Our robots change heavy grippers and welding guns. We have the robot-side half of the changer, the master, and need the tool-side plate that stays on each tool, with its air and signal modules.
Depths run down from the master's flange, the mating plane; nothing may stand above it.

1. 400 a year, about €1,500 each, no budget for moulds or dies.
2. Carry a 500 kg tool, 3,000 N m of bending and 3,000 N m of twist. The master locks with 35 kN.
3. The master's ball collar, 129 mm across, reaches 37 mm down. Its balls bear under a 45° cone that widens from 130 to 146 mm, starting 12.5 mm down, at 56 to 60 HRC.
4. Two 22 g6 pins, noses tapered to 16 mm, stand 252 mm apart on one diagonal. The master may arrive 2 mm off centre.
5. Two inductive sensors, 264 mm apart on the other diagonal, need 8 mm of magnetic steel within 1 mm of the plane.
6. Two 12 mm air probes, 133 mm out and 47 mm apart, reach 10.5 mm down; side ports 1 to 4 mm behind the nose. 6.9 bar, 1/2 NPT outlets, 50 mm² passage, shut when parted.
7. Nineteen spring contacts in a 26 mm boot: ten on an 18.8 mm circle, eight on 10.4, one central. Four carry 5 A at 24 V. Centre 169 mm out on the next side, 31 mm towards the air. Fixed tips 1.5 mm down; the middle one must close last. Some masters have them at 137 mm: one signal module for both.
8. 7/8-16 UN sockets for power and fieldbus, an M12 A-coded socket for the stand's interlock. A three-digit tool number, set by hand, readable from outside.
9. Tool face: ten M10 screws, fitted from the master's side, and two 10 mm dowels on a 200 mm circle.
10. At most 400 × 320 × 60 mm and 10 kg.
11. Splash water and weld spatter; signal module IP65.
12. Some 200 changes a day: worn faces replaceable. Modules go back on without adjustment, and leave room for more.

The designer's answer:

**Where the load goes**

The master pulls with 35 kN on a hard cone, while the tool hangs 500 kg, 3,000 N m of bending and 3,000 N m of twist on the same plate. Only the cone, the pin holes and the faces that meet the master's flange need hard steel. The plate holds about 1.4 litres of metal: some 3.9 kg in aluminium, but 11 kg in steel, which breaks the 10 kg limit alone. So I make the body from 7075-T6, 240 mm across the flats and 50 thick, and put hard steel only where the master touches. That also keeps hardening and grinding, the dear steps, to eleven pieces, eight of them plain stops.

The cone becomes a race ring of 440C, which reaches 58 HRC and stands splash water. It is 30 high and sunk 29 into the body, so its top stands 1 mm proud and meets the master's flange. The body's top, 1 mm lower, needs no fine flatness.

The race alone is too narrow to keep the tool from tipping. With 500 kg hanging, the lock force balances only about (35 − 4.9) × 0.089 = 2.7 kN m over its edge, and 3 are asked. The tool may tip only about lines more than 3,000 / 30,100 = 0.1 m from the centre. So eight stops of 440C, 20 mm across, stand level with the race's top, two along each side and 104 mm out: 30.1 × 0.104 = 3.1 kN m. They are pressed in over 6 mm holes, through which they can be driven out. Even if one stop took all 35 kN, its seat in the aluminium would see 35,000 / 256 = 137 MPa, against a yield of over 400. Race and stops are ground to height, and their seats milled in one set-up, to come level within 0.02.

I could screw the ring down from above. Twelve 17 mm counterbores would take 2,700 mm² out of a top face of 9,500. Screws from below, with their threads in the race, leave twelve 11 mm mouths, 1,100 mm². I choose that. The threads are cut before hardening, and 19.5 mm of each M10 screw is engaged.

The worst screw sees 4 × 3,000 / (12 × 0.162) = 6.2 kN from bending and 0.4 kN from the hanging tool. Counting the whole lock force too, as if the stops took all of it, adds 2.9 kN. That makes 9.5 kN. Tightened to 50 N m, a screw holds about 50 / (0.2 × 0.010) = 25 kN, so the joint stays shut, and a 12.9 screw's proof load is about 56 kN.

Twist goes through the two pins: 3,000 / 0.252 = 11.9 kN each. Two round holes would demand that pin and hole spacing agree within the few hundredths that 22 H7 leaves round a g6 pin. So one bushing is round and fixes the place. The other has a slot 1.4 longer than wide, along the line between them, and fixes only the angle. Both are 440C, 32 mm outside, pressed in with 0.05 interference. Their seats in the aluminium see 11,900 / (32 × 22.8) = 16 MPa.

The bushings cost me wall. The 252 mm spacing puts them 1.5 mm from the body's cut corners, and 1.5 mm from the bolt pockets at 45° and 225°. Twist pushes across the diagonal, past those thin walls and towards a stop's seat, 9 deep behind 6.7 mm of wall. The solid metal below that seat would alone see 11,900 / (32 × 13.8) = 27 MPa, or 33 with half the weight of a tool held sideways, so twist doesn't need them. A push along the diagonal on the round bushing does bear on them: up to 4.9 kN of tool weight, to be worked out before release.

The tool screws sit in pockets 11 deep, so their 10 mm heads lie 2 mm below the mating plane. Bending puts about 4 × 3,000 / (10 × 0.2) = 6 kN on one, and some 7 kN beside the dowels, where a screw is missing. The hanging tool adds 0.5 kN: still less than the 9.5 kN reckoned for a race screw, so a 12.9 screw at 50 N m holds here too. If the screws ever slipped, two dowels at 100 mm radius would take 15 kN each, 15,000 / (10 × 14) = 107 MPa in the body.

**Hanging modules beside the plate**

A 45 mm module under a 50 mm plate would pass the 60 mm height limit, so modules hang at the sides. Each side has a ledge 15 deep and 88 wide, with two M6 threads and two dowel holes; a module lays a tongue in it. At its ends the ledge reaches 15 mm in, behind the screws' counterbores. A straight back wall at that depth would stand 105 mm from the centre and just break into the bolt pockets, which reach as far. A back wall curved to 76 mm radius leaves 5 mm round them.

The contacts lie at 169 mm for one master and 137 for the other. A single deep housing would serve only the first. Instead the housing fits the ledge directly for 137, and a 32 mm spacer with the same ledge on its outer side makes 169. Two M5 screws draw the spacer flat against the body, so its dowel holes in the body are opened to 5.2 and do not fight that face.

**Air that shuts itself**

Each 12 mm throat holds a stainless poppet, pushed up by a spring. The probe butts on it and follows it down through an O-ring 3 mm below the block's top. The probe's solid first millimetre reaches the ring before its side ports do. At 9.5 mm of travel the ports are below the ring, and a stop stands at 10 mm. The spring, 1.2 wire on a 10.8 mean diameter with seven turns, gives about 2 N/mm: 21 N shut and 41 N open. The narrowest ring, between the 15 mm flange and the 18 mm bore, is 78 mm².

With the tool side under pressure, a probe must also push 0.69 × 113 = 78 N. For two valves that is under 240 N, and it loads the pair of ledge screws with about 240 × 13 / 6 = 520 N. Each, at 7.5 N m, holds some 6 kN.

The poppet's edge is tapered to 11.3 so that it re-enters the 11.5 ring cleanly. The price is a short puff as the joint passes the ring.

**Contacts in splash water**

The pins stand in a PEEK block, because they are soldered in place and a common plastic such as acetal would melt round them. Epoxy fills the cup beneath and seals them. The block's O-ring sits in a bore below the recess, which a groove drains. The middle pin is 1 mm shorter, so it closes last. Four pins feed the power socket, five the fieldbus and ten the identity board, which passes four on to the interlock socket. The board's three number switches, not in the model yet, are to show through a polycarbonate window. Every joint of the box has an O-ring.

**Making 400 a year**

With no money for dies, none of my own pieces is cast or moulded. The body is milled from plate on both sides, with the race seat, stop seats and bushing bores in one set-up. The air block, spacer, housing and cover are milled from 6061 bar. All five are anodised. The race, bushings, stops, poppets, guides, targets and pins are turned; the contact block is turned from rod and drilled; the floor cover is laser-cut, the window milled from sheet, the valve springs coiled and the identity board soldered by reflow. Screws, seals, dowels, sockets, caps and the snap ring are bought.

Bushings, targets and stops are pressed in first. The floor cover and its snap ring go in from above, then the race, screwed crosswise from below. The air block is filled and leak-tested before it is hung. The spacer is drawn to the flat with its M5 screws before its M6 screws are tightened. The contacts are soldered and potted on the bench, and the finished signal module goes on last.

**Against the brief**

1. Price: not costed; quotes for 400 a year have to be set against the €1,500. Hard steel only at the contact faces, and no dies, serve it; the stops add eight ground pieces.
2. Loads: met in screws, dowels and bushing seats. With 500 kg hanging, the lock force balances 3.1 kN m about the stops, just over the 3 asked, but only if the master's flange is flat and hard at all eight. The brief doesn't say so, and it has to be settled before any plate goes to a robot. One side of the race's face may open well before 3 kN m; the balls then carry more. That, and how race and stops share the load, is to be tested with the master, as is a diagonal push on the thin bushing walls.
3. Cone: met, 58 HRC; the chamber is 38.5 deep.
4. Offset: met, 3.5 mm at the bushings and 6 mm at the race.
5. Sensors: met, 9 mm faces 0.3 mm below the plane.
6. Air: probe places, 1/2 NPT outlets and passage met, 78 mm² for the 50 asked. Tightness to be tested. The puff stays open: the buyer must say whether the air can be vented before parting; if not, the poppet's edge must change.
7. Contacts: positions and both masters met, with tips 1.5 mm down; the middle pin is 1 mm lower. The 26 mm boot enters a 35 mm recess. Heating at 5 A to be tested.
8. Sockets: met, two 7/8-16 UN and one M12 A-coded. Number: open until the switches are drawn on the board. Changing the number means taking off the window's four screws.
9. Tool face: met, ten 11 mm holes open to the master's side and two 10 H7 dowel holes, all on a 200 mm circle.
10. Size and mass: met, 349 × 279 × 51 with caps and plugs on, 8.48 kg.
11. IP65, and weld spatter on the polycarbonate window: to be tested. So is splash water on the blackened and zinc-plated screws, the snap ring, the circlips and the bare steel dowels; the aluminium is anodised and the contact faces are stainless.
12. Wear and modules: met. The race unscrews and the bushings and stops drive out from below, all with the plate off its tool. The contact block comes out whole, with its leads. The air block returns within 0.01 mm, the spacer within 0.1 mm sideways, which is small against a 1.6 mm pin. Two sides stay free.

design.py (build123d, millimetres) builds the pieces and their assembly, and ends with product, the parts list, where each made piece names the folder of its shop programs. Its other words: bodies: what moves as one, the first standing still; joins: how the copies of a body hold; joints: a tree, each at 0 in the pose drawn; after: joints that move first; loose: taken away before the rest moves; flexible: thin and springy; stops: copies that meet at the end of a range; springs: their two ends; order: each copy with the way it comes from, and how far; show: about six seconds of the product at work; stands: false if it is held, hung or bolted down; mounted: what a wall, door or bench holds; comes_out: pulls right out; part_of: the larger machine; carries: the load of its use; yearly: how many are made in a year; spec: the ratings, loads, sizes and flows of such a product; harnesses: wires and cables with their ends, holds and runs, cut to length; fills: oil, gas, sand, potting or vacuum in a vessel, not drawn. Part 1 of 2:

FILE: design.py
"""Tool-side plate of a heavy robot tool changer, with an air module and a signal module on a spacer."""
from math import cos, radians, sin, tan

from build123d import *


# Holes. Tapped ones: thread, pitch, length of thread, depth drilled
CLEAR = {2.5: 2.7, 3: 3.4, 5: 5.5, 6: 6.6, 10: 11}
M6_HOLE, M5_HOLE, M3_HOLE, M25_HOLE = (6, 1, 13, 16), (5, 0.8, 10.5, 13), (3, 0.5, 6.7, 7.6), (2.5, 0.45, 7, 7.8)

# Body
FLATS, CORNERS, HEIGHT, CORNER_R = 240, 287, 50, 3
EDGE, BREAK = 0.5, 0.2  # chamfers
STEP, RIB = 8.5, 19  # the underside is relieved round a pad and one diagonal rib
PAD_D = 224  # tool face
CHAMBER_D, CHAMBER_Z, CHAMBER_CONE = 134, 12.5, 6  # room for the master's ball collar
BORE_D, BORE_LEAD = 125, 2
LIP_D, LIP_Z = 119, 2.2  # carries the floor cover
BOLT_CIRCLE = 200
POCKET_W, POCKET_DEPTH = 17, 11
BUSH_ANGLE, TARGET_ANGLE = 45, 135
BOLT_ANGLES = [a for a in range(15, 360, 30) if a % 180 != TARGET_ANGLE]
TOOL_DOWEL_D, TOOL_DOWEL_DEPTH = 10, 14  # H7, for the tool's ISO 8734 dowels

# Race
RACE_D, RACE_PROUD = 180, 1
RACE_H, RACE_PLAY = 30, 0.1
RACE_Z = HEIGHT + RACE_PROUD - RACE_H
THROAT_D, ENTRY, LAND = 130, 5.5, 7
SKIRT_D = 146  # below the 45 degree locking cone
RACE_CIRCLE, RACE_SCREWS, RACE_THREAD, RACE_SINK = 162, 12, 10, 11
RACE_CBORE, RACE_CBORE_DEPTH = 17, 10.5

# Flange stops, level with the race's top: the tool can tip only about lines that join them
STOP_AT = (104, 60)  # and mirrored, two along each side
STOP_D, STOP_H, STOP_TIGHT, STOP_DRIVE = 20, 10, 0.03, 6  # driven out through the hole beneath

# Bushings and sensor targets
BUSH_CIRCLE, BUSH_D, BUSH_PROUD = 252, 32, 0.7
BUSH_BORE = 22.03  # the press fit closes it by 0.02, to 22 H7 for the master's 22 g6 pins
BUSH_H, BUSH_LEAD, BUSH_DRAIN, BUSH_RELIEF = 25, 1.5, 24, 1.4
NOTCH_W, NOTCH_DEPTH = 1.6, 0.6
BUSH_TIGHT, TARGET_TIGHT = 0.05, 0.03  # interference
TARGET_CIRCLE, TARGET_D, TARGET_H, TARGET_SEAT, TARGET_SUNK = 264, 11, 3, 12.5, 2.3
TARGET_SHANK, TARGET_LENGTH = 6, 8

# Floor
FLOOR_D, FLOOR_T = BORE_D - 0.5, 1.52
GROMMET_HOLE, GROMMET_BORE, GROMMET_D, GROMMET_LIP = 14, 10, 18, 2
RING_WIRE, RING_PLAY, RING_GAP = 3.2, 0.3, 16  # DIN 7993; the gap in degrees
RING_Z = LIP_Z + FLOOR_T
RING_GROOVE, RING_SLOT = BORE_D + RING_WIRE, 3.6  # DIN 7993's diameter and width, cut square: the flat roof locks the ring

# Ledge and tongue. A module's origin is the middle of the top edge of the flat that it hangs on; +x points outward.
LEDGE_W, LEDGE_R, LEDGE_APEX, LEDGE_CORNER, PLAY = 88, 76, 4, 3.3, 0.3
LEDGE_DEPTH = 15
LEDGE_SCREWS = [(-6, y) for y in (-36.5, 36.5)]
LEDGE_DOWELS = [(-4.7, y) for y in (-28, 28)]
M6_CBORE, M6_SUNK = 10.5, 6.2
DOWEL_D, DOWEL_SUNK = 5.01, 2.5  # ISO 8734, 5 m6
DOWEL_L, DOWEL_PRESS, DOWEL_SLIP, DOWEL_DEPTH = 20, 4.99, 5.03, 10  # tight in the tongue, sliding in the ledge
DOWEL_FLOAT = 5.2  # in the spacer's ledge: the spacer is screwed against the body's flat, which alone sets its offset
ROOT_W, ROOT_X = 6.6, 2  # reliefs at the tongue's root

# Air module
AIR_W, AIR_L, AIR_H, AIR_BEVEL = 96, 37.5, HEIGHT - STEP, 4.3
VALVES = [(13, y) for y in (-23.5, 23.5)]
PORT_D, PORT_PITCH, PORT_TAPER = 21.22, 1.814, 1 / 16  # 1/2-14 NPT, ASME B1.20.1, with the gauge plane at the mouth
PORT_CORE, PORT_TAPPED, PORT_DEPTH = 18.256, 24, 27  # 23/32 drill; the taper tap's tip runs on into the valve chamber
# Flat-face valve: the master's probe butts on the poppet and follows it through the O-ring in the throat, so the ring is never bare.
# Air passes only when the probe's side ports, 1 to 4 behind its nose, are below the ring.
SEAT_D = 12
SEAT_L, VALVE_BORE, STROKE = 6, 18, 10
SEAT_SEAL, SEAT_GROOVE = -3, 14.5  # this ring slides, and is squeezed 14 %
CONE_ANGLE = 60  # lead-ins to sealing bores
NOSE_D, NOSE_L, FLANGE_D, FLANGE_T, SLEEVE_D, VENT_D, VENT_Z = 11.3, 1, 15, 1.5, 8.5, 1.5, -5  # poppet
CLIP_BORE, CLIP_T, CLIP_GROOVE, CLIP_SLOT, CLIP_Z = 20, 1, 21, 1.1, 2  # DIN 472
GUIDE_HEAD, GUIDE_PLAY, GUIDE_SEAL, GUIDE_H, BOSS_H, POST_D, POST_H = 1.5, 0.3, 4.5, 7, 1.5, 5, 15
GUIDE_Z = CLIP_Z + CLIP_T - AIR_H
GUIDE_SEAT = CLIP_Z + CLIP_T + GUIDE_HEAD + GUIDE_PLAY
POPPET_H = -GUIDE_Z - GUIDE_H - BOSS_H - STROKE
SLIDE = 0.08  # running clearance
SPRING_D, SPRING_WIRE, SPRING_COILS, SPRING_FREE = 12, 1.2, 7, 34  # 21 N shut, 41 N open
SPRING_L = -GUIDE_Z - GUIDE_H - SEAT_L - FLANGE_T
CORD, GROOVE_W, GROOVE_DEPTH = 1.5, 2, 1.2  # static O-rings, squeezed 20 %
PLUG_D, PLUG_RIM, PLUG_BORE, PLUG_L = 24.5, 1, 18, 11  # the soft plug grips the thread's crests, but is drawn at its major diameter

# Spacer
SPACER_W, SPACER_L, SPACER_H, MODULE_R = 155, 32, 46, 1
SPACER_SCREWS = [(y, -34.5) for y in (-70.5, 70.5)]
M5_CBORE, M5_SUNK = 9.5, 5.5

# Signal housing
BOX_W, BOX_L, BOX_H, BOX_STEP = 131, 42, 45, 13.5
CONTACTS_AT, RECESS_D, RECESS_DEPTH, DRAIN_W = (17, -31), 35, 6, 4.2
CAVITY_W, CAVITY_H, CAVITY_R, CAVITY_DEPTH = 106, 32, 8, 35  # ends 1.7 short of the root reliefs
ROOF_END, ROOF_T, WIRE_HOLE, WIRE_DEPTH = -10, 17, 24, 34  # the roof is thick under the contact block
COVER_SEAL = (112, 38, 11)  # centre line: length, width, corner radius
HOUSING_TIE, COVER_TIE = (-6, -8), (-27, -9)  # cable tie mounts, on the cavity's back wall and in the cover's pocket
MOUNT, MOUNT_FLOOR, MOUNT_CRADLE, MOUNT_HOLE = (8, 13, 6), 1.2, 5, (2.5, 0.45, 4.5, 5.3)

# Contacts
BLOCK_H, BLOCK_HEAD, BLOCK_PLAY, BLOCK_SEAL = 12, 2, 0.1, -4.5
BLOCK_BORE, BLOCK_LEAD = 30, 0.7  # the O-ring passes the drain untouched, and is squeezed only in this bore
POT_D, WEB = 23, 4  # a cup under the web holds the epoxy that seals the pins and buries their solder joints
LOCK_THREAD, LOCK_PITCH, LOCK_L, LOCK_Z, DOG_D, DOG_L = 3, 0.5, 8, -8, 2, 1.5  # ISO 4028; keys and holds the block
DOG_HOLE = (DOG_D + 0.15, DOG_L + 0.2)
PIN_RINGS = [(9.4, 10), (5.2, 8), (0, 1)]  # radius, count
PIN_D, PIN_H, COLLAR_D, COLLAR_H = 1.6, 5.5, 3, 1.2
SHORT_PIN_H = 4.5  # the middle pin closes last and parts first: the master switches the power by it
PIN_HOLE, PIN_TIGHT, TAIL_D, TAIL_L, CUP_D, CUP_DEPTH = 2, 0.02, 1.9, 4.5, 1.2, 2.5
PIN_LEAD, WAIST_D, WAIST_L = 0.3, 1.6, 1.1  # the epoxy keys into the waist
MARK_X, MARK_D, MARK_DEPTH = -14, 1.5, 0.3

# Signal cover. Its origin is the middle of the seam; x runs along it, y up, z outward.
COVER_T, NOOK, NOOK_R, NOOK_Z = 19, 10, 4, 11
COVER_SCREWS = (122, 36)
COVER_POCKET, COVER_POCKET_H = 9, 34  # with room for a socket on the standoffs
WINDOW_X, WINDOW, WINDOW_T, WINDOW_SCREWS = 30.5, (46, 24, 3.2), 6.35, (39.5, 17.5)
OPENING, WINDOW_SEAL = (33, 14, 4.5), (37, 18, 6.5)
POWER_X, BUS_X = -45, -8.5
MINI_THREAD, MINI_PITCH = 22.2, 1.588  # 7/8-16 UN, ANSI B93.55M
MINI_HEX, MINI_HEX_T, MINI_D, MINI_H = 25.4, 3.5, 25, 8.5
MINI_CAP_D, MINI_CAP_H = 24.5, 7.5
MINI_MOUNT, MINI_SEAL, MINI_TAIL, MINI_POLES = 20, 20.5, 10, 4
M20_HOLE = (MINI_MOUNT, 1.5, MINI_TAIL + 3, 15.5)
M12_Z, M12_BASE, M12_HEX, M12_NOSE, M12_H = 10, 17.5, 16, 13.8, 12  # M12 x 1 A-coded, IEC 61076-2-101
M12_CAP_D, M12_CAP_H = 13.5, 6
M12_MOUNT, M12_SEAL, M12_TAIL, M12_POLES = 14, 15, 8, 2.5
M12_INSERT, M12_DEPTH, M12_PIN = 8, 9, 1  # IEC 61076-2-101, for the plug's 8.2 cup and its pins
KEYWAY_W, KEYWAY_DEPTH = 1.6, 1.2  # in the insert, for the A-coded plug's key
M14_HOLE = (M12_MOUNT, 1, M12_TAIL + 2, 15)
BOARD_X, BOARD, BOARD_T, BOARD_SCREWS, STANDOFF = 24, (44, 31), 1.6, (37, 24), 6


def polar(radius, angle):
    return radius * cos(radians(angle)), radius * sin(radians(angle))


def circle_of(d, count, start=0):
    return [polar(d / 2, start + 360 * i / count) for i in range(count)]


def corners_of(length, width, x=0):
    return [(x + i * length / 2, j * width / 2) for i in (-1, 1) for j in (-1, 1)]


def at_height(points, z):
    return [(x, y, z) for x, y in points]


RACE_HOLES = circle_of(RACE_CIRCLE, RACE_SCREWS)
BOLT_HOLES = [polar(BOLT_CIRCLE / 2, a) for a in BOLT_ANGLES]
TOOL_DOWELS = circle_of(BOLT_CIRCLE, 2, TARGET_ANGLE)
BUSHES = circle_of(BUSH_CIRCLE, 2, BUSH_ANGLE)
TARGETS = circle_of(TARGET_CIRCLE, 2, TARGET_ANGLE)
STOPS = [p for x, y in (STOP_AT, STOP_AT[::-1]) for p in corners_of(2 * x, 2 * y)]
PINS = [p for radius, count in PIN_RINGS for p in circle_of(2 * radius, count)]
M12_CONTACTS = [polar(M12_POLES, 45 - 90 * i) for i in range(4)]  # 1 to 4, clockwise on the face; the keyway lies between 1 and 2
LEDGE_ANGLES = (0, 90, 180, 270)
LEDGES = [Rot(0, 0, a) * Pos(FLATS / 2, 0, HEIGHT) for a in LEDGE_ANGLES]
PORTS = [(y, -AIR_H / 2) for x, y in VALVES]
LOCK_AT = (CONTACTS_AT[1], LOCK_Z - RECESS_DEPTH)
LOCK_WALL = BOX_L - CONTACTS_AT[0] - BLOCK_BORE / 2
DOG_SEAT = Pos((BLOCK_BORE - BLOCK_PLAY) / 2, 0, LOCK_Z) * Plane.YZ.location
SEAM = Plane((BOX_L, 0, -BOX_H / 2), x_dir=(0, 1, 0), z_dir=(1, 0, 0))
COVER_END = Plane((BOX_W / 2, 0, M12_Z), x_dir=(0, 1, 0), z_dir=(1, 0, 0))
UP = (Align.CENTER, Align.CENTER, Align.MIN)
DOWN = (Align.CENTER, Align.CENTER, Align.MAX)
OUTWARD = (Align.MIN, Align.CENTER)


def turned(*profile):
    """A solid of revolution from (diameter, z) corners."""
    with BuildPart() as part:
        with BuildSketch(Plane.XZ):
            Polygon(*[(d / 2, z) for d, z in profile], align=None)
        revolve(axis=Axis.Z)
    return part.part


def drilled(d, depth):
    """A blind hole down from z = 0, with the point of a 140 degree drill."""
    return turned((0, 0), (d, 0), (d, -depth), (0, -depth - d / 2 * tan(radians(20))))


def tapped(d, pitch, length, depth):
    """A blind hole with its thread at the major diameter."""
    with BuildPart() as hole:
        add(drilled(d - pitch, depth))
        Cylinder(d / 2, length, align=DOWN)
    return hole.part


def funnel(d, width):
    """A cone that narrows upward to a bore."""
    return turned((0, 0), (d + 2 * width, 0), *[(x, width / tan(radians(CONE_ANGLE / 2))) for x in (d, 0)])


def groove_root(bore):
    return bore - 2 * GROOVE_DEPTH


def body_outline():
    with BuildSketch() as outline:
        Rectangle(FLATS, FLATS)
        Rectangle(CORNERS, CORNERS, rotation=45, mode=Mode.INTERSECT)
        fillet(outline.vertices(), CORNER_R)
    return outline.sketch


def pad_outline():
    with BuildSketch() as pad:
        Circle(PAD_D / 2)
        Rectangle(CORNERS + 20, RIB, rotation=TARGET_ANGLE)
        fillet(pad.vertices().sort_by_distance((0, 0, 0))[:4], 10)
    return pad.sketch


def ledge_outline(play=0, reach=10):
    """The ledge's pocket, or with play the tongue that lies in it."""
    with BuildSketch() as ledge:
        with Locations((reach, 0)):
            Rectangle(40, LEDGE_W - 2 * play, align=(Align.MAX, Align.CENTER))
        with Locations((-LEDGE_APEX - LEDGE_R, 0)):
            Circle(LEDGE_R + play, mode=Mode.SUBTRACT)
        fillet(ledge.vertices().group_by(Axis.X)[0], LEDGE_CORNER - play)
    return ledge.sketch


def bolt_pocket():
    with BuildSketch() as pocket:
        with Locations((BOLT_CIRCLE / 2 - POCKET_W / 2, 0)):
            SlotCenterToCenter(POCKET_W, POCKET_W)
    return pocket.sketch


def air_outline():
    with BuildSketch() as outline:
        with Locations((PLAY, 0)):
            Rectangle(AIR_L - PLAY, AIR_W, align=OUTWARD)
        chamfer(outline.vertices().group_by(Axis.X)[0], AIR_BEVEL)
        fillet(outline.vertices().group_by(Axis.X)[-1], MODULE_R)
    return outline.sketch


def spacer_outline():
    with BuildSketch() as outline:
        RectangleRounded(SPACER_L, SPACER_W, MODULE_R, align=OUTWARD)
    return outline.sketch


def housing_outline(past_seam=0):
    with BuildSketch() as outline:
        with Locations((PLAY, 0)):
            Rectangle(BOX_L - PLAY + past_seam, BOX_W, align=OUTWARD)
        fillet(outline.vertices().group_by(Axis.X)[0], MODULE_R)
    return outline.sketch


def body_top():
    with BuildSketch() as top:
        add(body_outline())
        with PolarLocations(FLATS / 2, len(LEDGES)):
            add(ledge_outline(), mode=Mode.SUBTRACT)
    return top.sketch


def with_tongue(outline):
    """A module's top face."""
    with BuildSketch() as top:
        add(outline)
        add(ledge_outline(PLAY))
        with Locations((ROOT_X / 2, 0)), GridLocations(0, LEDGE_W - 2 * PLAY + ROOT_W, 1, 2):
            SlotCenterToCenter(ROOT_X, ROOT_W, mode=Mode.SUBTRACT)
    return top.sketch


def spacer_top():
    with BuildSketch() as top:
        add(with_tongue(spacer_outline()))
        with Locations((SPACER_L, 0)):
            add(ledge_outline(), mode=Mode.SUBTRACT)
    return top.sketch


def module_blank(top, outline, height):
    """A block with the tongue, screw holes and dowel holes that all modules share."""
    with BuildPart() as blank:
        with BuildSketch():
            add(top)
        extrude(amount=-LEDGE_DEPTH)
        chamfer(blank.edges().group_by(Axis.Z)[-1], EDGE)
        with BuildSketch(Plane.XY.offset(-height)):
            add(outline)
        extrude(amount=height - LEDGE_DEPTH)
        with Locations(*LEDGE_SCREWS):
            CounterBoreHole(CLEAR[6] / 2, M6_CBORE / 2, M6_SUNK)
        with Locations(*LEDGE_DOWELS):
            Hole(DOWEL_PRESS / 2)
    return blank.part


def ledge_holes(dowel_hole):
    """The two M6 threads and two dowel holes in a ledge's floor."""
    with BuildPart() as holes:
        with Locations(*at_height(LEDGE_SCREWS, -LEDGE_DEPTH)):
            add(tapped(*M6_HOLE))
        with Locations(*at_height(LEDGE_DOWELS, -LEDGE_DEPTH)):
            add(drilled(dowel_hole, DOWEL_DEPTH))
    return holes.part


def cavity_outline():
    with BuildSketch() as cavity:
        Rectangle(CAVITY_W, CAVITY_H)
        with Locations((ROOF_END, BOX_H / 2 - ROOF_T)):
            Rectangle(CAVITY_W, CAVITY_H, align=(Align.MAX, Align.MIN), mode=Mode.SUBTRACT)
        fillet(cavity.vertices().sort_by_distance((0, 0, 0))[1:], CAVITY_R)
    return cavity.sketch


def seal_groove(length, width, radius):
    with BuildSketch() as groove:
        RectangleRounded(length + GROOVE_W, width + GROOVE_W, radius + GROOVE_W / 2)
        RectangleRounded(length - GROOVE_W, width - GROOVE_W, radius - GROOVE_W / 2, mode=Mode.SUBTRACT)
    return groove.sketch


def cover_outline():
    with BuildSketch() as outline:
        Rectangle(BOX_W, BOX_H)
        chamfer(outline.vertices(), EDGE)
    return outline.sketch


def nooks():
    """The cut-outs for the heads of the cover's screws."""
    with BuildSketch() as cut:
        with GridLocations(BOX_W, BOX_H, 2, 2):
            RectangleRounded(2 * NOOK, 2 * NOOK, NOOK_R)
    return cut.sketch


def cover_top():
    with BuildSketch() as top:
        Rectangle(BOX_W, BOX_H)
        add(nooks(), mode=Mode.SUBTRACT)
        chamfer([v for axis in (Axis.X, Axis.Y) for end in (0, -1) for v in top.vertices().group_by(axis)[end]], EDGE)
    return top.sketch


def make_body():
    with BuildPart() as body:
        extrude(body_outline(), HEIGHT - LEDGE_DEPTH)
        extrude(body_top(), HEIGHT)
        chamfer(body.edges().group_by(Axis.Z)[-1], EDGE)
        with BuildSketch():
            Rectangle(CORNERS, CORNERS)
            add(pad_outline(), mode=Mode.SUBTRACT)
        extrude(amount=STEP, mode=Mode.SUBTRACT)
        low, high = RING_Z - RING_PLAY, RING_Z - RING_PLAY + RING_SLOT
        add(turned((0, 0), (LIP_D, 0), (LIP_D, LIP_Z), (BORE_D, LIP_Z), (BORE_D, low), (RING_GROOVE, low), (RING_GROOVE, high),
                   (BORE_D, high), (BORE_D, CHAMBER_Z - BORE_LEAD), (BORE_D + 2 * BORE_LEAD, CHAMBER_Z),
                   (CHAMBER_D, CHAMBER_Z), (CHAMBER_D, RACE_Z - CHAMBER_CONE), (CHAMBER_D + 2 * CHAMBER_CONE, RACE_Z),
                   (RACE_D, RACE_Z), (RACE_D, HEIGHT), (0, HEIGHT)), mode=Mode.SUBTRACT)
        with BuildSketch(Plane.XY.offset(HEIGHT)):
            with Locations(*[Rot(0, 0, a) for a in BOLT_ANGLES]):
                add(bolt_pocket())
        extrude(amount=-POCKET_DEPTH, mode=Mode.SUBTRACT)
        with Locations(*BOLT_HOLES, *RACE_HOLES):
            Hole(CLEAR[10] / 2)
        with Locations(*RACE_HOLES):
            Cylinder(RACE_CBORE / 2, RACE_CBORE_DEPTH, align=UP, mode=Mode.SUBTRACT)
        with Locations(*TOOL_DOWELS):
            add(drilled(TOOL_DOWEL_D, TOOL_DOWEL_DEPTH), rotation=(180, 0, 0), mode=Mode.SUBTRACT)
        with Locations(*at_height(BUSHES, HEIGHT)):
            CounterBoreHole(BUSH_DRAIN / 2, BUSH_D / 2, BUSH_H - BUSH_PROUD)
        with Locations(*at_height(STOPS, HEIGHT)):
            CounterBoreHole(STOP_DRIVE / 2, STOP_D / 2, STOP_H - RACE_PROUD)
        with Locations(*at_height(TARGETS, HEIGHT)):
            Hole(TARGET_SEAT / 2, TARGET_SUNK)
            add(drilled(TARGET_SHANK, TARGET_SUNK + TARGET_LENGTH + 2), mode=Mode.SUBTRACT)
        with Locations(LEDGES[0]):
            add(ledge_holes(DOWEL_FLOAT), mode=Mode.SUBTRACT)
        with Locations(*LEDGES[1:]):
            add(ledge_holes(DOWEL_SLIP), mode=Mode.SUBTRACT)
        with Locations(LEDGES[0] * Plane.YZ.location), Locations(*SPACER_SCREWS):
            add(tapped(*M5_HOLE), mode=Mode.SUBTRACT)
    return body.part


def make_race():
    rim, throat_z = RACE_D - RACE_PLAY, RACE_H - ENTRY - LAND
    with BuildPart() as race:
        add(turned((SKIRT_D, 0), (rim, 0), (rim, RACE_H), (THROAT_D + 2 * ENTRY, RACE_H), (THROAT_D, RACE_H - ENTRY),
                   (THROAT_D, throat_z), (SKIRT_D, throat_z - (SKIRT_D - THROAT_D) / 2)))
        chamfer(race.edges().filter_by(GeomType.CIRCLE).group_by(SortBy.RADIUS)[-1], EDGE)
        with Locations(*at_height(RACE_HOLES, RACE_H)):
            CounterSinkHole(RACE_THREAD / 2, RACE_SINK / 2, counter_sink_angle=90)
    return race.part


def make_round_bushing():
    d = BUSH_D + BUSH_TIGHT
    return turned((BUSH_BORE, 0), (d - 2 * EDGE, 0), (d, BUSH_LEAD), (d, BUSH_H - BREAK), (d - 2 * BREAK, BUSH_H),
                  (BUSH_BORE + 2 * EDGE, BUSH_H), (BUSH_BORE, BUSH_H - EDGE))


def make_relieved_bushing():
    """Its bore is a slot; the two notches show which way the slot lies."""
    with BuildPart() as bushing:
        add(make_round_bushing())
        with BuildSketch():
            SlotCenterToCenter(BUSH_RELIEF, BUSH_BORE)
        extrude(amount=BUSH_H, mode=Mode.SUBTRACT)
        with Locations((0, 0, BUSH_H)):
            Box(2 * BUSH_D, NOTCH_W, NOTCH_DEPTH, align=DOWN, mode=Mode.SUBTRACT)
    return bushing.part


def make_sensor_target():
    with BuildPart() as target:
        Cylinder(TARGET_D / 2, TARGET_H, align=UP)
        Cylinder((TARGET_SHANK + TARGET_TIGHT) / 2, TARGET_LENGTH, align=DOWN)
        chamfer(target.edges().sort_by(Axis.Z)[-1], 2 * EDGE)
        chamfer(target.edges().sort_by(Axis.Z)[0], EDGE)
    return target.part


def make_flange_stop():
    with BuildPart() as stop:
        Cylinder((STOP_D + STOP_TIGHT) / 2, STOP_H, align=UP)
        chamfer(stop.edges().filter_by(GeomType.CIRCLE), EDGE)
    return stop.part


def make_floor_cover():
    with BuildPart() as cover:
        Cylinder(FLOOR_D / 2, FLOOR_T, align=UP)
        Hole(GROMMET_HOLE / 2)
    return cover.part


def make_air_block():
    with BuildPart() as block:
        add(module_blank(with_tongue(air_outline()), air_outline(), AIR_H))
        for d, z, depth in (SEAT_D, 0, AIR_H), (VALVE_BORE, 0, AIR_H - SEAT_L), (CLIP_BORE, 0, GUIDE_SEAT), (CLIP_GROOVE, CLIP_Z, CLIP_SLOT):
            with Locations(*at_height(VALVES, z - AIR_H)):
                Cylinder(d / 2, depth, align=UP, mode=Mode.SUBTRACT)
        with Locations(*at_height(VALVES, SEAT_SEAL)):
            Cylinder(SEAT_GROOVE / 2, GROOVE_W, mode=Mode.SUBTRACT)
        with Locations(*at_height(VALVES, -SEAT_L)):
            add(funnel(SEAT_D, EDGE), mode=Mode.SUBTRACT)
        with Locations(*at_height(VALVES, GUIDE_SEAT - AIR_H)):
            add(funnel(VALVE_BORE, EDGE), mode=Mode.SUBTRACT)
        with Locations(Plane.YZ.offset(AIR_L)), Locations(*PORTS):
            CounterSinkHole(PORT_CORE / 2, PORT_D / 2 + BREAK, PORT_DEPTH, 90)
            Cone((PORT_D - PORT_TAPER * PORT_TAPPED) / 2, PORT_D / 2, PORT_TAPPED, align=DOWN, mode=Mode.SUBTRACT)
    return block.part


def make_poppet():
    head, under = SEAT_D - SLIDE, -SEAT_L - FLANGE_T
    with BuildPart() as poppet:
        add(turned((0, 0), (NOSE_D, 0), (head, -NOSE_L), (head, -SEAT_L),
                   (FLANGE_D, -SEAT_L), (FLANGE_D, under), (SLEEVE_D, under), (SLEEVE_D, -POPPET_H), (0, -POPPET_H)))
        with Locations((0, 0, -POPPET_H)):
            add(drilled(POST_D, POST_H + 1), rotation=(180, 0, 0), mode=Mode.SUBTRACT)
        with Locations(Plane.YZ), Locations((0, VENT_Z)):
            Hole(VENT_D / 2)
    return poppet.part


def make_valve_guide():
    """Closes the valve's bore from below, seats the spring, and guides and stops the poppet."""
    head, plug, root = CLIP_BORE - 2 * SLIDE, VALVE_BORE - SLIDE, groove_root(VALVE_BORE)
    low, high, stop = GUIDE_SEAL - GROOVE_W / 2, GUIDE_SEAL + GROOVE_W / 2, GUIDE_H + BOSS_H
    with BuildPart() as guide:
        add(turned((0, 0), (head, 0), (head, GUIDE_HEAD), (plug, GUIDE_HEAD), (plug, low), (root, low), (root, high), (plug, high),
                   (plug, GUIDE_H), (SLEEVE_D, GUIDE_H), (SLEEVE_D, stop), (POST_D - SLIDE, stop),
                   (POST_D - SLIDE, stop + POST_H), (0, stop + POST_H)))
        chamfer(guide.edges().sort_by(Axis.Z)[-1], EDGE)
    return guide.part


def make_valve_spring():
    with BuildPart() as spring:
        Cylinder(SPRING_D / 2, SPRING_L, align=UP)
        Hole(SPRING_D / 2 - SPRING_WIRE)
    return spring.part


def make_spacer():
    with BuildPart() as spacer:
        add(module_blank(spacer_top(), spacer_outline(), SPACER_H))
        with Locations((SPACER_L, 0, 0)):
            add(ledge_holes(DOWEL_SLIP), mode=Mode.SUBTRACT)
        with Locations(Plane.YZ.offset(SPACER_L)), Locations(*SPACER_SCREWS):
            CounterBoreHole(CLEAR[5] / 2, M5_CBORE / 2, M5_SUNK)
    return spacer.part


def make_signal_housing():
    with BuildPart() as housing:
        add(module_blank(with_tongue(housing_outline(2 * EDGE)), housing_outline(), BOX_H))
        split(bisect_by=SEAM, keep=Keep.BOTTOM)
        with Locations((0, 0, STEP - HEIGHT)):
            Box(2 * BOX_STEP, BOX_W, STEP, align=DOWN, mode=Mode.SUBTRACT)
        with BuildSketch(SEAM):
            add(cavity_outline())
        extrude(amount=-CAVITY_DEPTH, mode=Mode.SUBTRACT)
        with BuildSketch(SEAM):
            add(seal_groove(*COVER_SEAL))
        extrude(amount=-GROOVE_DEPTH, mode=Mode.SUBTRACT)
        with Locations(SEAM), GridLocations(*COVER_SCREWS, 2, 2):
            add(tapped(*M5_HOLE), mode=Mode.SUBTRACT)
        with Locations(SEAM), Locations((*HOUSING_TIE, -CAVITY_DEPTH)):
            add(tapped(*MOUNT_HOLE), mode=Mode.SUBTRACT)
        with Locations((*CONTACTS_AT, -RECESS_DEPTH - BLOCK_HEAD)):
            add(funnel(BLOCK_BORE, BLOCK_LEAD), rotation=(180, 0, 0), mode=Mode.SUBTRACT)
        with Locations(CONTACTS_AT):
            CounterBoreHole(BLOCK_BORE / 2, RECESS_D / 2, RECESS_DEPTH + BLOCK_HEAD, RECESS_DEPTH + BLOCK_H + EDGE)
            Hole(WIRE_HOLE / 2, WIRE_DEPTH)
            Box(DRAIN_W, BOX_W, RECESS_DEPTH, align=(Align.CENTER, Align.MAX, Align.MAX), mode=Mode.SUBTRACT)
        with Locations(Plane.YZ.offset(BOX_L)), Locations(LOCK_AT):
            Hole(LOCK_THREAD / 2, LOCK_WALL + 1)
    return housing.part


def make_signal_cover():
    with BuildPart() as cover:
        extrude(cover_outline(), NOOK_Z)
        extrude(cover_top(), COVER_T)
        chamfer(cover.edges().group_by(Axis.Z)[-1], EDGE)
        with BuildSketch():
            RectangleRounded(CAVITY_W, COVER_POCKET_H, CAVITY_R)
        extrude(amount=COVER_POCKET, mode=Mode.SUBTRACT)
        with BuildSketch(Pos(WINDOW_X, 0, COVER_T)):
            RectangleRounded(*OPENING)
        extrude(amount=-COVER_T, mode=Mode.SUBTRACT)
        with BuildSketch(Pos(WINDOW_X, 0, COVER_T)):
            add(seal_groove(*WINDOW_SEAL))
        extrude(amount=-GROOVE_DEPTH, mode=Mode.SUBTRACT)
        with Locations((POWER_X, 0, COVER_T), (BUS_X, 0, COVER_T)):
            add(tapped(*M20_HOLE), mode=Mode.SUBTRACT)
            Hole(MINI_SEAL / 2, GROOVE_W)
        with GridLocations(*COVER_SCREWS, 2, 2):
            Hole(CLEAR[5] / 2)
        with Locations((WINDOW_X, 0, COVER_T)), GridLocations(*WINDOW_SCREWS, 2, 2):
            add(tapped(*M3_HOLE), mode=Mode.SUBTRACT)
        with Locations((BOARD_X, 0, COVER_POCKET)), GridLocations(*BOARD_SCREWS, 2, 2):
            add(tapped(*M25_HOLE), rotation=(180, 0, 0), mode=Mode.SUBTRACT)
        with Locations((*COVER_TIE, COVER_POCKET)):
            add(tapped(*MOUNT_HOLE), rotation=(180, 0, 0), mode=Mode.SUBTRACT)
        with Locations(COVER_END):
            add(tapped(*M14_HOLE), mode=Mode.SUBTRACT)
            Hole(M12_SEAL / 2, GROOVE_W)
    return cover.part


def make_contact_block():
    head, d, root = RECESS_D - PLAY, BLOCK_BORE - BLOCK_PLAY, groove_root(BLOCK_BORE)
    high, low = BLOCK_SEAL + GROOVE_W / 2, BLOCK_SEAL - GROOVE_W / 2
    with BuildPart() as block:
        add(turned((0, 0), (head, 0), (head, -BLOCK_HEAD), (d, -BLOCK_HEAD), (d, high), (root, high), (root, low), (d, low),
                   (d, EDGE - BLOCK_H), (d - 2 * EDGE, -BLOCK_H), (POT_D, -BLOCK_H), (POT_D, -WEB), (0, -WEB)))
        with Locations(*PINS):
            Hole(PIN_HOLE / 2)
        with Locations((MARK_X, 0)):
            add(drilled(MARK_D, MARK_DEPTH), mode=Mode.SUBTRACT)
        with Locations(DOG_SEAT):
            add(drilled(*DOG_HOLE), mode=Mode.SUBTRACT)
    return block.part


def make_contact_pin(height=PIN_H):
    shank, waist, end = PIN_HOLE + PIN_TIGHT, -WEB - PIN_LEAD, -WEB - TAIL_L
    with BuildPart() as pin:
        add(turned((0, height), (PIN_D, height), (PIN_D, COLLAR_H), (COLLAR_D, COLLAR_H), (COLLAR_D, 0), (shank, 0),
                   (shank, -WEB), (TAIL_D, waist), (WAIST_D, waist), (WAIST_D, waist - WAIST_L), (TAIL_D, waist - WAIST_L),
                   (TAIL_D, end), (0, end)))
        fillet(pin.edges().sort_by(Axis.Z)[-1], PIN_D / 2 - 0.1)
        with Locations((0, 0, end)):
            add(drilled(CUP_D, CUP_DEPTH), rotation=(180, 0, 0), mode=Mode.SUBTRACT)
    return pin.part


def make_short_pin():
    return make_contact_pin(SHORT_PIN_H)


def make_window():
    with BuildPart() as window:
        with BuildSketch():
            RectangleRounded(*WINDOW)
        extrude(amount=WINDOW_T)
        with GridLocations(*WINDOW_SCREWS, 2, 2):
            Hole(CLEAR[3] / 2)
    return window.part


def make_identity_board():
    with BuildPart() as board:
        Box(*BOARD, BOARD_T, align=UP)
        with GridLocations(*BOARD_SCREWS, 2, 2):
            Hole(CLEAR[2.5] / 2)
    return board.part


# Bought parts. O-rings are drawn unsqueezed, each socket as one solid with its insert, and the 7/8 ones without a keyway
def make_cap_screw(d, length, knurl=0):
    head, key = {5: (8.5, 4), 6: (10, 5), 10: (16, 8)}[d]
    with BuildPart() as screw:
        Cylinder(head / 2, d, align=UP)
        chamfer(screw.edges().sort_by(Axis.Z)[-1], d / 12)
        if knurl:
            with PolarLocations(head / 2, knurl):
                Box(0.2, 0.2, d, rotation=(0, 0, 45), align=UP, mode=Mode.SUBTRACT)
        Cylinder(d / 2, length, align=DOWN)
        with BuildSketch(Plane.XY.offset(d)):
            RegularPolygon(key / 2, 6, major_radius=False)
        extrude(amount=-0.55 * d, mode=Mode.SUBTRACT)
    return screw.part


def make_pan_screw(d, length):
    head, height = {2.5: (5, 2.1), 3: (5.6, 2.4)}[d]
    with BuildPart() as screw:
        Cylinder(head / 2, height, align=UP)
        fillet(screw.edges().sort_by(Axis.Z)[-1], height / 2)
        Cylinder(d / 2, length, align=DOWN)
        with BuildSketch(Plane.XY.offset(height)):
            Rectangle(d, 0.7)
            Rectangle(0.7, d)
        extrude(amount=-1.4, mode=Mode.SUBTRACT)
    return screw.part


def make_set_screw():
    with BuildPart() as screw:
        Cylinder(LOCK_THREAD / 2, LOCK_L - DOG_L, align=UP)
        Cylinder(DOG_D / 2, DOG_L, align=DOWN)
        with BuildSketch(Plane.XY.offset(LOCK_L - DOG_L)):
            RegularPolygon(0.75, 6, major_radius=False)
        extrude(amount=-2, mode=Mode.SUBTRACT)
    return screw.part


def make_circlip():
    with BuildPart() as clip:
        with BuildSketch():
            Circle(CLIP_GROOVE / 2)
            with Locations((0.5, 0)):
                Circle(CLIP_GROOVE / 2 - 1.8, mode=Mode.SUBTRACT)
            with Locations(*[polar(CLIP_BORE / 2 - 2, a) for a in (-35, 35)]):
                Circle(1.9)
                Circle(1, mode=Mode.SUBTRACT)
            Rectangle(CLIP_GROOVE, 5, align=OUTWARD, mode=Mode.SUBTRACT)
        extrude(amount=CLIP_T)
    return clip.part


def make_dowel():
    with BuildPart() as dowel:
        Cylinder(DOWEL_D / 2, DOWEL_L, align=UP)
        chamfer(dowel.edges().filter_by(GeomType.CIRCLE), DOWEL_D / 15)
    return dowel.part


def make_standoff():
    with BuildPart() as standoff:
        with BuildSketch():
            RegularPolygon(2.5, 6, major_radius=False)
        extrude(amount=STANDOFF)
        Cylinder(2.5 / 2, 6, align=DOWN)
        with Locations((0, 0, STANDOFF)):
            Hole(2.5 / 2, 4.5)
    return standoff.part


def make_tie_mount():
    """The bundle lies in the cradle, along x; the tie passes through the tunnel."""
    with BuildPart() as mount:
        Box(*MOUNT, align=UP)
        with Locations((0, 0, MOUNT_CRADLE + 5)):
            Cylinder(5, MOUNT[0], rotation=(0, 90, 0), mode=Mode.SUBTRACT)
        with Locations((0, 0, MOUNT_CRADLE - 1)):
            Box(3, MOUNT[1], 1.2, mode=Mode.SUBTRACT)
        with Locations((0, 0, MOUNT[2])):
            CounterBoreHole(CLEAR[2.5] / 2, 2.7, MOUNT[2] - MOUNT_FLOOR)
    return mount.part


def make_o_ring(root):
    """As it sits on the root of its groove."""
    with BuildPart() as ring:
        Torus((root + CORD) / 2, CORD / 2)
    return ring.part


def make_face_seal(length, width, radius):
    """An O-ring laid in an oblong groove."""
    with BuildPart() as ring:
        with BuildSketch(mode=Mode.PRIVATE) as line:
            RectangleRounded(length, width, radius)
        with BuildSketch(Plane.YZ), Locations((width / 2, 0)):
            Circle(CORD / 2)
        sweep(path=line.wire())
    return ring.part


def make_snap_ring():
    with BuildPart() as ring:
        with BuildSketch(Plane.XZ), Locations((BORE_D / 2, 0)):
            Circle(RING_WIRE / 2)
        revolve(axis=Axis.Z, revolution_arc=360 - RING_GAP)
    return ring.part


def make_grommet():
    with BuildPart() as grommet:
        with Locations((0, 0, FLOOR_T), (0, 0, -GROMMET_LIP)):
            Cylinder(GROMMET_D / 2, GROMMET_LIP, align=UP)
        fillet(grommet.edges().filter_by(GeomType.CIRCLE), 0.8)
        Cylinder(GROMMET_HOLE / 2, FLOOR_T, align=UP)
        Hole(GROMMET_BORE / 2)
    return grommet.part


def make_shipping_plug():
    return turned((0, -PLUG_L), (PORT_D - PORT_TAPER * PLUG_L, -PLUG_L), (PORT_D, 0), (PLUG_D, 0), (PLUG_D, PLUG_RIM), (PLUG_BORE, PLUG_RIM),
                  (PLUG_BORE - 2, 1 - PLUG_L), (0, 1 - PLUG_L))


def socket_tail(d, seal, length):
    """The mounting thread, behind a neck for the O-ring."""
    neck = groove_root(seal)
    return turned((0, 0), (neck, 0), (neck, -GROOVE_W), (d, -GROOVE_W), (d, -length), (0, -length))


def make_mini_socket(poles):
    with BuildPart() as socket:
        with BuildSketch() as hexagon:
            RegularPolygon(MINI_HEX / 2, 6, major_radius=False)
            fillet(hexagon.vertices(), 2)
        extrude(amount=MINI_HEX_T)
        Cylinder(MINI_D / 2, MINI_H, align=UP)
        chamfer(socket.edges().sort_by(Axis.Z)[-1], EDGE)
        add(socket_tail(MINI_MOUNT, MINI_SEAL, MINI_TAIL))
        with BuildSketch(Plane.XY.offset(MINI_H)):
            Circle(MINI_THREAD / 2)
            Circle(8, mode=Mode.SUBTRACT)
            with PolarLocations(MINI_POLES, poles):
                Circle(1.2)
        extrude(amount=-8, mode=Mode.SUBTRACT)
    return socket.part


def make_mini_cap():
    with BuildPart() as cap:
        add(turned((17, -7), (MINI_THREAD, -7), (MINI_THREAD, 0), (MINI_CAP_D - 2, 0), (MINI_CAP_D - 2, 1.5),
                   (MINI_CAP_D, 1.5), (MINI_CAP_D, MINI_CAP_H), (0, MINI_CAP_H), (0, 1), (17, 1)))
        chamfer(cap.edges().sort_by(Axis.Z)[-1], 1.2)
    return cap.part


def make_m12_socket():
    with BuildPart() as socket:
        add(turned((0, 0), (M12_BASE, 0), (M12_BASE, 2), (M12_NOSE, M12_H), (0, M12_H)))
        with BuildSketch():
            RegularPolygon(M12_HEX / 2, 6, major_radius=False)
        extrude(amount=M12_H, mode=Mode.INTERSECT)
        add(socket_tail(M12_MOUNT, M12_SEAL, M12_TAIL))
        with BuildSketch(Plane.XY.offset(M12_H)):
            Circle(6)
            Circle(M12_INSERT / 2, mode=Mode.SUBTRACT)
            with Locations((M12_INSERT / 2, 0)):
                SlotOverall(2 * KEYWAY_DEPTH, KEYWAY_W)
            with Locations(*M12_CONTACTS):
                Circle(M12_PIN / 2)
        extrude(amount=-M12_DEPTH, mode=Mode.SUBTRACT)
    return socket.part


def make_m12_cap():
    with BuildPart() as cap:
        add(turned((9, -6), (12, -6), (12, 0), (12.6, 0), (12.6, 1), (M12_CAP_D, 1), (M12_CAP_D, M12_CAP_H),
                   (0, M12_CAP_H), (0, 1), (9, 1)))
        fillet(cap.edges().sort_by(Axis.Z)[-1], 1.5)
        with PolarLocations(M12_CAP_D / 2 + 0.1, 20):
            Cylinder(0.6, M12_CAP_H - 1.5, align=UP, mode=Mode.SUBTRACT)
        with BuildSketch(Plane.XY.offset(M12_CAP_H)):
            Rectangle(10, 1.4)
            Rectangle(1.4, 10)
        extrude(amount=-2.5, mode=Mode.SUBTRACT)
    return cap.part

# Places
FLIP = Rot(180, 0, 0)
AIR, SPACER = LEDGES[3], LEDGES[0]
HOUSING = SPACER * Pos(SPACER_L, 0, 0)
MODULES = (AIR, SPACER, HOUSING)
COVER = HOUSING * SEAM.location
BLOCK = HOUSING * Pos(*CONTACTS_AT, -RECESS_DEPTH)
PANE = COVER * Pos(WINDOW_X, 0, COVER_T)
POWER, BUS = COVER * Pos(POWER_X, 0, COVER_T), COVER * Pos(BUS_X, 0, COVER_T)
INTERLOCK = COVER * COVER_END.location
PCB = COVER * Pos(BOARD_X, 0, COVER_POCKET - STANDOFF) * FLIP
TIE_MOUNTS = COVER * Pos(*HOUSING_TIE, -CAVITY_DEPTH), COVER * Pos(*COVER_TIE, COVER_POCKET) * FLIP
POPPETS = [AIR * Pos(p) for p in VALVES]
MOUTHS = [AIR * Plane.YZ.offset(AIR_L).location * Pos(p) for p in PORTS]
IN_GROOVE = Pos(0, 0, CORD / 2 - GROOVE_DEPTH)

if __name__ == "__main__":
    assembly = Compound(children=[
        Location() * make_body(),  # Body-1
        Pos(0, 0, RACE_Z) * make_race(),  # Race-1
        *[Pos(*p, RACE_CBORE_DEPTH) * FLIP * make_cap_screw(RACE_THREAD, 30) for p in RACE_HOLES],  # Race screw
        Pos(*BUSHES[1], HEIGHT + BUSH_PROUD - BUSH_H) * make_round_bushing(),  # Round bushing-1
        Pos(*BUSHES[0], HEIGHT + BUSH_PROUD - BUSH_H) * Rot(0, 0, BUSH_ANGLE) * make_relieved_bushing(),  # Relieved bushing-1
        *[Pos(*p, HEIGHT - TARGET_SUNK) * make_sensor_target() for p in TARGETS],  # Sensor target
        *[Pos(*p, HEIGHT + RACE_PROUD - STOP_H) * make_flange_stop() for p in STOPS],  # Flange stop
        Pos(0, 0, LIP_Z) * make_floor_cover(),  # Floor cover-1
        Pos(0, 0, LIP_Z) * make_grommet(),  # Grommet-1
        Pos(0, 0, RING_Z + RING_WIRE / 2) * Rot(0, 0, -45) * make_snap_ring(),  # Snap ring-1
        AIR * make_air_block(),  # Air block-1
        *[p * make_poppet() for p in POPPETS],  # Poppet
        *[p * Pos(0, 0, SEAT_SEAL) * make_o_ring(SEAT_GROOVE - 2 * CORD) for p in POPPETS],  # Poppet O-ring
        *[p * Pos(0, 0, GUIDE_Z + GUIDE_H) * make_valve_spring() for p in POPPETS],  # Valve spring
        *[p * Pos(0, 0, GUIDE_Z) * make_valve_guide() for p in POPPETS],  # Valve guide
        *[p * Pos(0, 0, GUIDE_Z + GUIDE_SEAL) * make_o_ring(groove_root(VALVE_BORE)) for p in POPPETS],  # Guide O-ring
        *[p * Pos(0, 0, CLIP_Z - AIR_H) * make_circlip() for p in POPPETS],  # Circlip
        *[p * make_shipping_plug() for p in MOUTHS],  # Shipping plug
        SPACER * make_spacer(),  # Spacer-1
        *[SPACER * Plane.YZ.location * Pos(*p, SPACER_L - M5_SUNK) * make_cap_screw(5, 35) for p in SPACER_SCREWS],  # Spacer screw
        *[m * Pos(*p, -M6_SUNK) * make_cap_screw(6, 20) for m in MODULES for p in LEDGE_SCREWS],  # Module screw
        *[m * Pos(*p, -DOWEL_SUNK - DOWEL_L) * make_dowel() for m in MODULES for p in LEDGE_DOWELS],  # Dowel
        HOUSING * make_signal_housing(),  # Signal housing-1
        BLOCK * make_contact_block(),  # Contact block-1
        BLOCK * Pos(0, 0, BLOCK_SEAL) * make_o_ring(groove_root(BLOCK_BORE)),  # Block O-ring-1
        BLOCK * DOG_SEAT * make_set_screw(),  # Set screw-1
        *[BLOCK * Pos(p) * make_contact_pin() for p in PINS[:-1]],  # Contact pin
        BLOCK * make_short_pin(),  # Short pin-1
        COVER * make_signal_cover(),  # Signal cover-1
        COVER * IN_GROOVE * make_face_seal(*COVER_SEAL),  # Cover O-ring-1
        *[COVER * Pos(*p, NOOK_Z) * make_cap_screw(5, 20, knurl=45) for p in corners_of(*COVER_SCREWS)],  # Cover screw
        PANE * make_window(),  # Window-1
        PANE * IN_GROOVE * make_face_seal(*WINDOW_SEAL),  # Window O-ring-1
        *[PANE * Pos(*p, WINDOW_T) * make_pan_screw(3, 12) for p in corners_of(*WINDOW_SCREWS)],  # Window screw
        POWER * make_mini_socket(4),  # Power socket-1
        BUS * make_mini_socket(5),  # Bus socket-1
        *[p * Pos(0, 0, -GROOVE_W / 2) * make_o_ring(groove_root(MINI_SEAL)) for p in (POWER, BUS)],  # Socket O-ring
        *[p * Pos(0, 0, MINI_H) * make_mini_cap() for p in (POWER, BUS)],  # Socket cap
        INTERLOCK * make_m12_socket(),  # Interlock socket-1
        INTERLOCK * Pos(0, 0, -GROOVE_W / 2) * make_o_ring(groove_root(M12_SEAL)),  # Interlock O-ring-1
        INTERLOCK * Pos(0, 0, M12_H) * make_m12_cap(),  # Interlock cap-1
        PCB * make_identity_board(),  # Identity board-1
        *[PCB * Pos(*p, -STANDOFF) * make_standoff() for p in corners_of(*BOARD_SCREWS)],  # Standoff
        *[PCB * Pos(*p, BOARD_T) * make_pan_screw(2.5, 5) for p in corners_of(*BOARD_SCREWS)],  # Board screw
        *[p * make_tie_mount() for p in TIE_MOUNTS],  # Tie mount
        *[p * Pos(0, 0, MOUNT_FLOOR) * make_pan_screw(2.5, 5) for p in TIE_MOUNTS],  # Mount screw
    ])


def point(place, x=0, y=0, z=0):
    return [round(v, 2) for v in (place * Pos(x, y, z)).position]


def copies(name, last, first=1):
    return [f"{name}-{i}" for i in range(first, last + 1)]


def made(name, material, finish, **more):
    return {name: {"folder": name.lower().replace(" ", "_"), "material": material, "finish": finish, **more}}


def thread(male, d, pitch, start, end):
    return {"male": male, "d": d, "pitch": pitch, "from": [0, 0, start], "to": [0, 0, end]}


def put(names, way, travel):
    return {"put": [names] if isinstance(names, str) else names, "from": way, "travel": travel}


def sealed(copy, ring, way, travel):
    """Two steps: the O-ring goes over the copy's leading end, and both go in."""
    group = copy.lower()
    return {"group": group, "steps": [{"put": [copy]}, put(ring, [-v for v in way], 25)]}, put(f"@{group}", way, travel)


def mini_socket(poles):
    return {"bought": f"7/8-16 UN panel socket, {poles} poles, M20 x 1.5 mount, with potted leads, 300 V 8 A", "material": "brass, nickel plated",
            "finish": "nickel", "grams": 40,
            "threads": [thread(True, MINI_MOUNT, 1.5, -GROOVE_W, -MINI_TAIL), thread(False, MINI_THREAD, MINI_PITCH, MINI_H, MINI_H - 8)]}


def poles(copy, by, place, spots, z, out, **more):
    """A harness end whose wires stand each at its own spot."""
    return {"on": copy, "by": by, "at": point(place, z=z), "out": out, "pins": {str(i): point(place, *p, z) for i, p in enumerate(spots, 1)}, **more}


def plug(circuit, mate, out):
    """One half of a latching inline pair, where housing and cover part."""
    kind, at = PLUGS[circuit]
    return {"by": kind, "mates": f"{mate}.{circuit}", "at": point(COVER, *at), "out": out, "row": ABOVE}


def tie(mount, bundle, aside=0):
    return {"tie": f"Tie mount-{mount}", "at": point(TIE_MOUNTS[mount - 1], 0, aside, MOUNT_CRADLE + bundle / 2), "along": BACK}


def run(start, length, way, end):
    """A braided bundle; its way is given in the cover's frame."""
    return {"via": [start, length, *[point(COVER, *p) for p in way], end], "cover": "braid"}


def wires(circuit, start, pins=range(1, 6)):
    """From these pins of one end to the circuit's plug."""
    size, amps, colours = CIRCUITS[circuit]
    return [[net, f"{start}.{pin}", f"{circuit}.{i}", f"{size} PTFE {colour}", amps]
            for i, (pin, (net, colour)) in enumerate(zip(pins, colours.items()), 1)]


ABOVE, BELOW, RIGHT, LEFT, FRONT, BACK = [0, 0, 1], [0, 0, -1], [1, 0, 0], [-1, 0, 0], [0, -1, 0], [0, 1, 0]
BLACK = "#20242f anodised"
AIR_BAR, TWIST = 6.9, 3000  # ratings: bar, N m
STAND = {"STAND1": "brown", "STAND2": "white", "STAND3": "blue", "STAND4": "black"}  # two loops through the tool stand's switch
CIRCUITS = {  # wire, amps, colours by net
    "power": ("AWG20", 5, {"AUX1+": "red", "AUX2+": "green", "AUX2-": "white", "AUX1-": "black"}),
    "bus": ("AWG22", 4, {"SHIELD": "grey", "BUS+": "red", "BUS-": "black", "CAN_H": "white", "CAN_L": "blue"}),
    "signals": ("AWG26", 0.5, {"LOOP_IN>LOOP": "violet", "LOOP_OUT>LOOP": "orange", "ID_A": "yellow", "ID_B": "green", "GND": "grey", "+24V": "red", **STAND}),
    "stand": ("AWG26", 0.5, STAND)}
PLUGS = {"power": ("Micro-Fit 2x2", (4, -12, -6)), "bus": ("Micro-Fit 2x3", (6, -10.5, -16))}
CAPS = {"Socket cap-1": (POWER, RIGHT, MINI_PITCH), "Socket cap-2": (BUS, RIGHT, MINI_PITCH), "Interlock cap-1": (INTERLOCK, BACK, 1)}
CONTACTS = [*copies("Contact pin", len(PINS) - 1), "Short pin-1"]
NITRILE = {"material": "rubber NBR", "finish": "black rubber"}

product = {
    "name": "Robot tool changer, tool plate with air and signal modules",
    "yearly": 400,
    "part_of": "robot tool changer",
    "pieces": {
        **made("Body", "aluminium 7075-T6", BLACK),
        **made("Race", "stainless steel 440C", "ground stainless steel"),
        **made("Round bushing", "stainless steel 440C", "bronze-tinted steel"),  # its unground top keeps the temper colour
        **made("Relieved bushing", "stainless steel 440C", "ground stainless steel"),
        **made("Sensor target", "stainless steel 430", "stainless steel"),
        **made("Flange stop", "stainless steel 440C", "ground stainless steel"),
        **made("Floor cover", "aluminium 5052-H32", "#453e46 anodised"),
        **made("Air block", "aluminium 6061-T6", BLACK),
        **made("Poppet", "stainless steel 303", "stainless steel"),
        **made("Valve guide", "brass C360", "brass"),
        **made("Valve spring", "stainless steel 304", "stainless steel"),
        **made("Spacer", "aluminium 6061-T6", BLACK),
        **made("Signal housing", "aluminium 6061-T6", BLACK),
        **made("Signal cover", "aluminium 6061-T6", BLACK),
        **made("Contact block", "PEEK", "dark grey plastic"),
        **made("Contact pin", "brass C360", "gold"),
        **made("Short pin", "brass C360", "gold"),
        **made("Window", "PC", "clear"),
        **made("Identity board", "FR4", "green plastic"),  # the controller's firmware is not part of this design
        "Race screw": {"bought": "ISO4762 M10x30 12.9 with threadlocker", "finish": "blackened steel"},
        "Module screw": {"bought": "ISO4762 M6x20 12.9 with threadlocker", "finish": "zinc steel"},
        "Spacer screw": {"bought": "ISO4762 M5x35 12.9 with threadlocker", "finish": "zinc steel"},
        "Cover screw": {"bought": "ISO4762 M5x20 12.9 with threadlocker", "finish": "zinc steel"},
        "Window screw": {"bought": "ISO7045 M3x12 A2 with locking patch", "finish": "stainless steel"},
        "Board screw": {"bought": "ISO7045 M2.5x5 A2 with locking patch", "finish": "stainless steel"},
        "Mount screw": {"bought": "ISO7045 M2.5x5 A2 with locking patch", "finish": "stainless steel"},
        "Tie mount": {"bought": "screw-on saddle mount 13 x 8 x 6 for a 2.5 mm cable tie", "material": "PA6", "finish": "white plastic", "grams": 0.5},
        "Set screw": {"bought": "dog point set screw M3 x 8, ISO 4028, with threadlocker", "material": "steel", "finish": "blackened steel",
                      "grams": 0.3, "threads": [thread(True, LOCK_THREAD, LOCK_PITCH, LOCK_L - DOG_L, 0)]},
        "Circlip": {"bought": "bore circlip DIN 472 20 x 1, groove 21 x 1.1", "material": "spring steel", "finish": "blackened steel",
                    "grams": 0.9, "flexible": True},
        "Dowel": {"bought": "hardened dowel pin 5 m6 x 20, steel, ISO 8734", "material": "hardened steel, 60 HRC", "finish": "ground steel", "grams": 3.1},
        "Standoff": {"bought": "male-female hexagon standoff M2.5 x 6 + 6, 5 across flats, brass", "material": "brass", "finish": "brass", "grams": 1,
                     "threads": [thread(True, 2.5, 0.45, 0, -6), thread(False, 2.5, 0.45, STANDOFF, STANDOFF - 4.5)]},
        "Poppet O-ring": {"bought": "ORING 11.5x1.5", **NITRILE},
        "Guide O-ring": {"bought": "ORING 15.5x1.5", **NITRILE},
        "Block O-ring": {"bought": "ORING 27.5x1.5", **NITRILE},
        "Socket O-ring": {"bought": "ORING 18x1.5", **NITRILE},
        "Interlock O-ring": {"bought": "ORING 12.5x1.5", **NITRILE},
        "Cover O-ring": {"bought": "nitrile O-ring 88 x 1.5", "grams": 0.6, **NITRILE},
        "Window O-ring": {"bought": "nitrile O-ring 30 x 1.5", "grams": 0.2, **NITRILE},
        "Grommet": {"bought": "rubber grommet for a 14 mm hole, 14 x 10, 1.5 mm panel", "grams": 1.1, "flexible": True, **NITRILE},
        "Snap ring": {"bought": "round wire snap ring DIN 7993 B125, in a bore 125, wire 3.2", "material": "spring steel",
                      "finish": "blackened steel", "grams": 24, "flexible": True},
        "Shipping plug": {"bought": "push-in shipping plug for a 1/2 NPT port", "material": "LDPE", "finish": "#d8343a plastic", "grams": 1.5},
        "Power socket": mini_socket(4),
        "Bus socket": mini_socket(5),
        "Socket cap": {"bought": "7/8-16 UN closure cap", "material": "PA6", "finish": "black plastic", "grams": 5,
                       "threads": [thread(True, MINI_THREAD, MINI_PITCH, 0, -7)]},
        "Interlock socket": {"bought": "M12 A panel socket, 4 poles, M14 x 1 mount, with potted leads, 250 V 4 A", "material": "brass, nickel plated", "finish": "nickel",
                             "grams": 18, "threads": [thread(True, M12_MOUNT, 1, -GROOVE_W, -M12_TAIL), thread(False, 12, 1, M12_H, M12_H - M12_DEPTH)]},
        "Interlock cap": {"bought": "M12 x 1 closure cap", "material": "PA6", "finish": "black plastic", "grams": 1.3, "threads": [thread(True, 12, 1, 0, -6)]},
    },
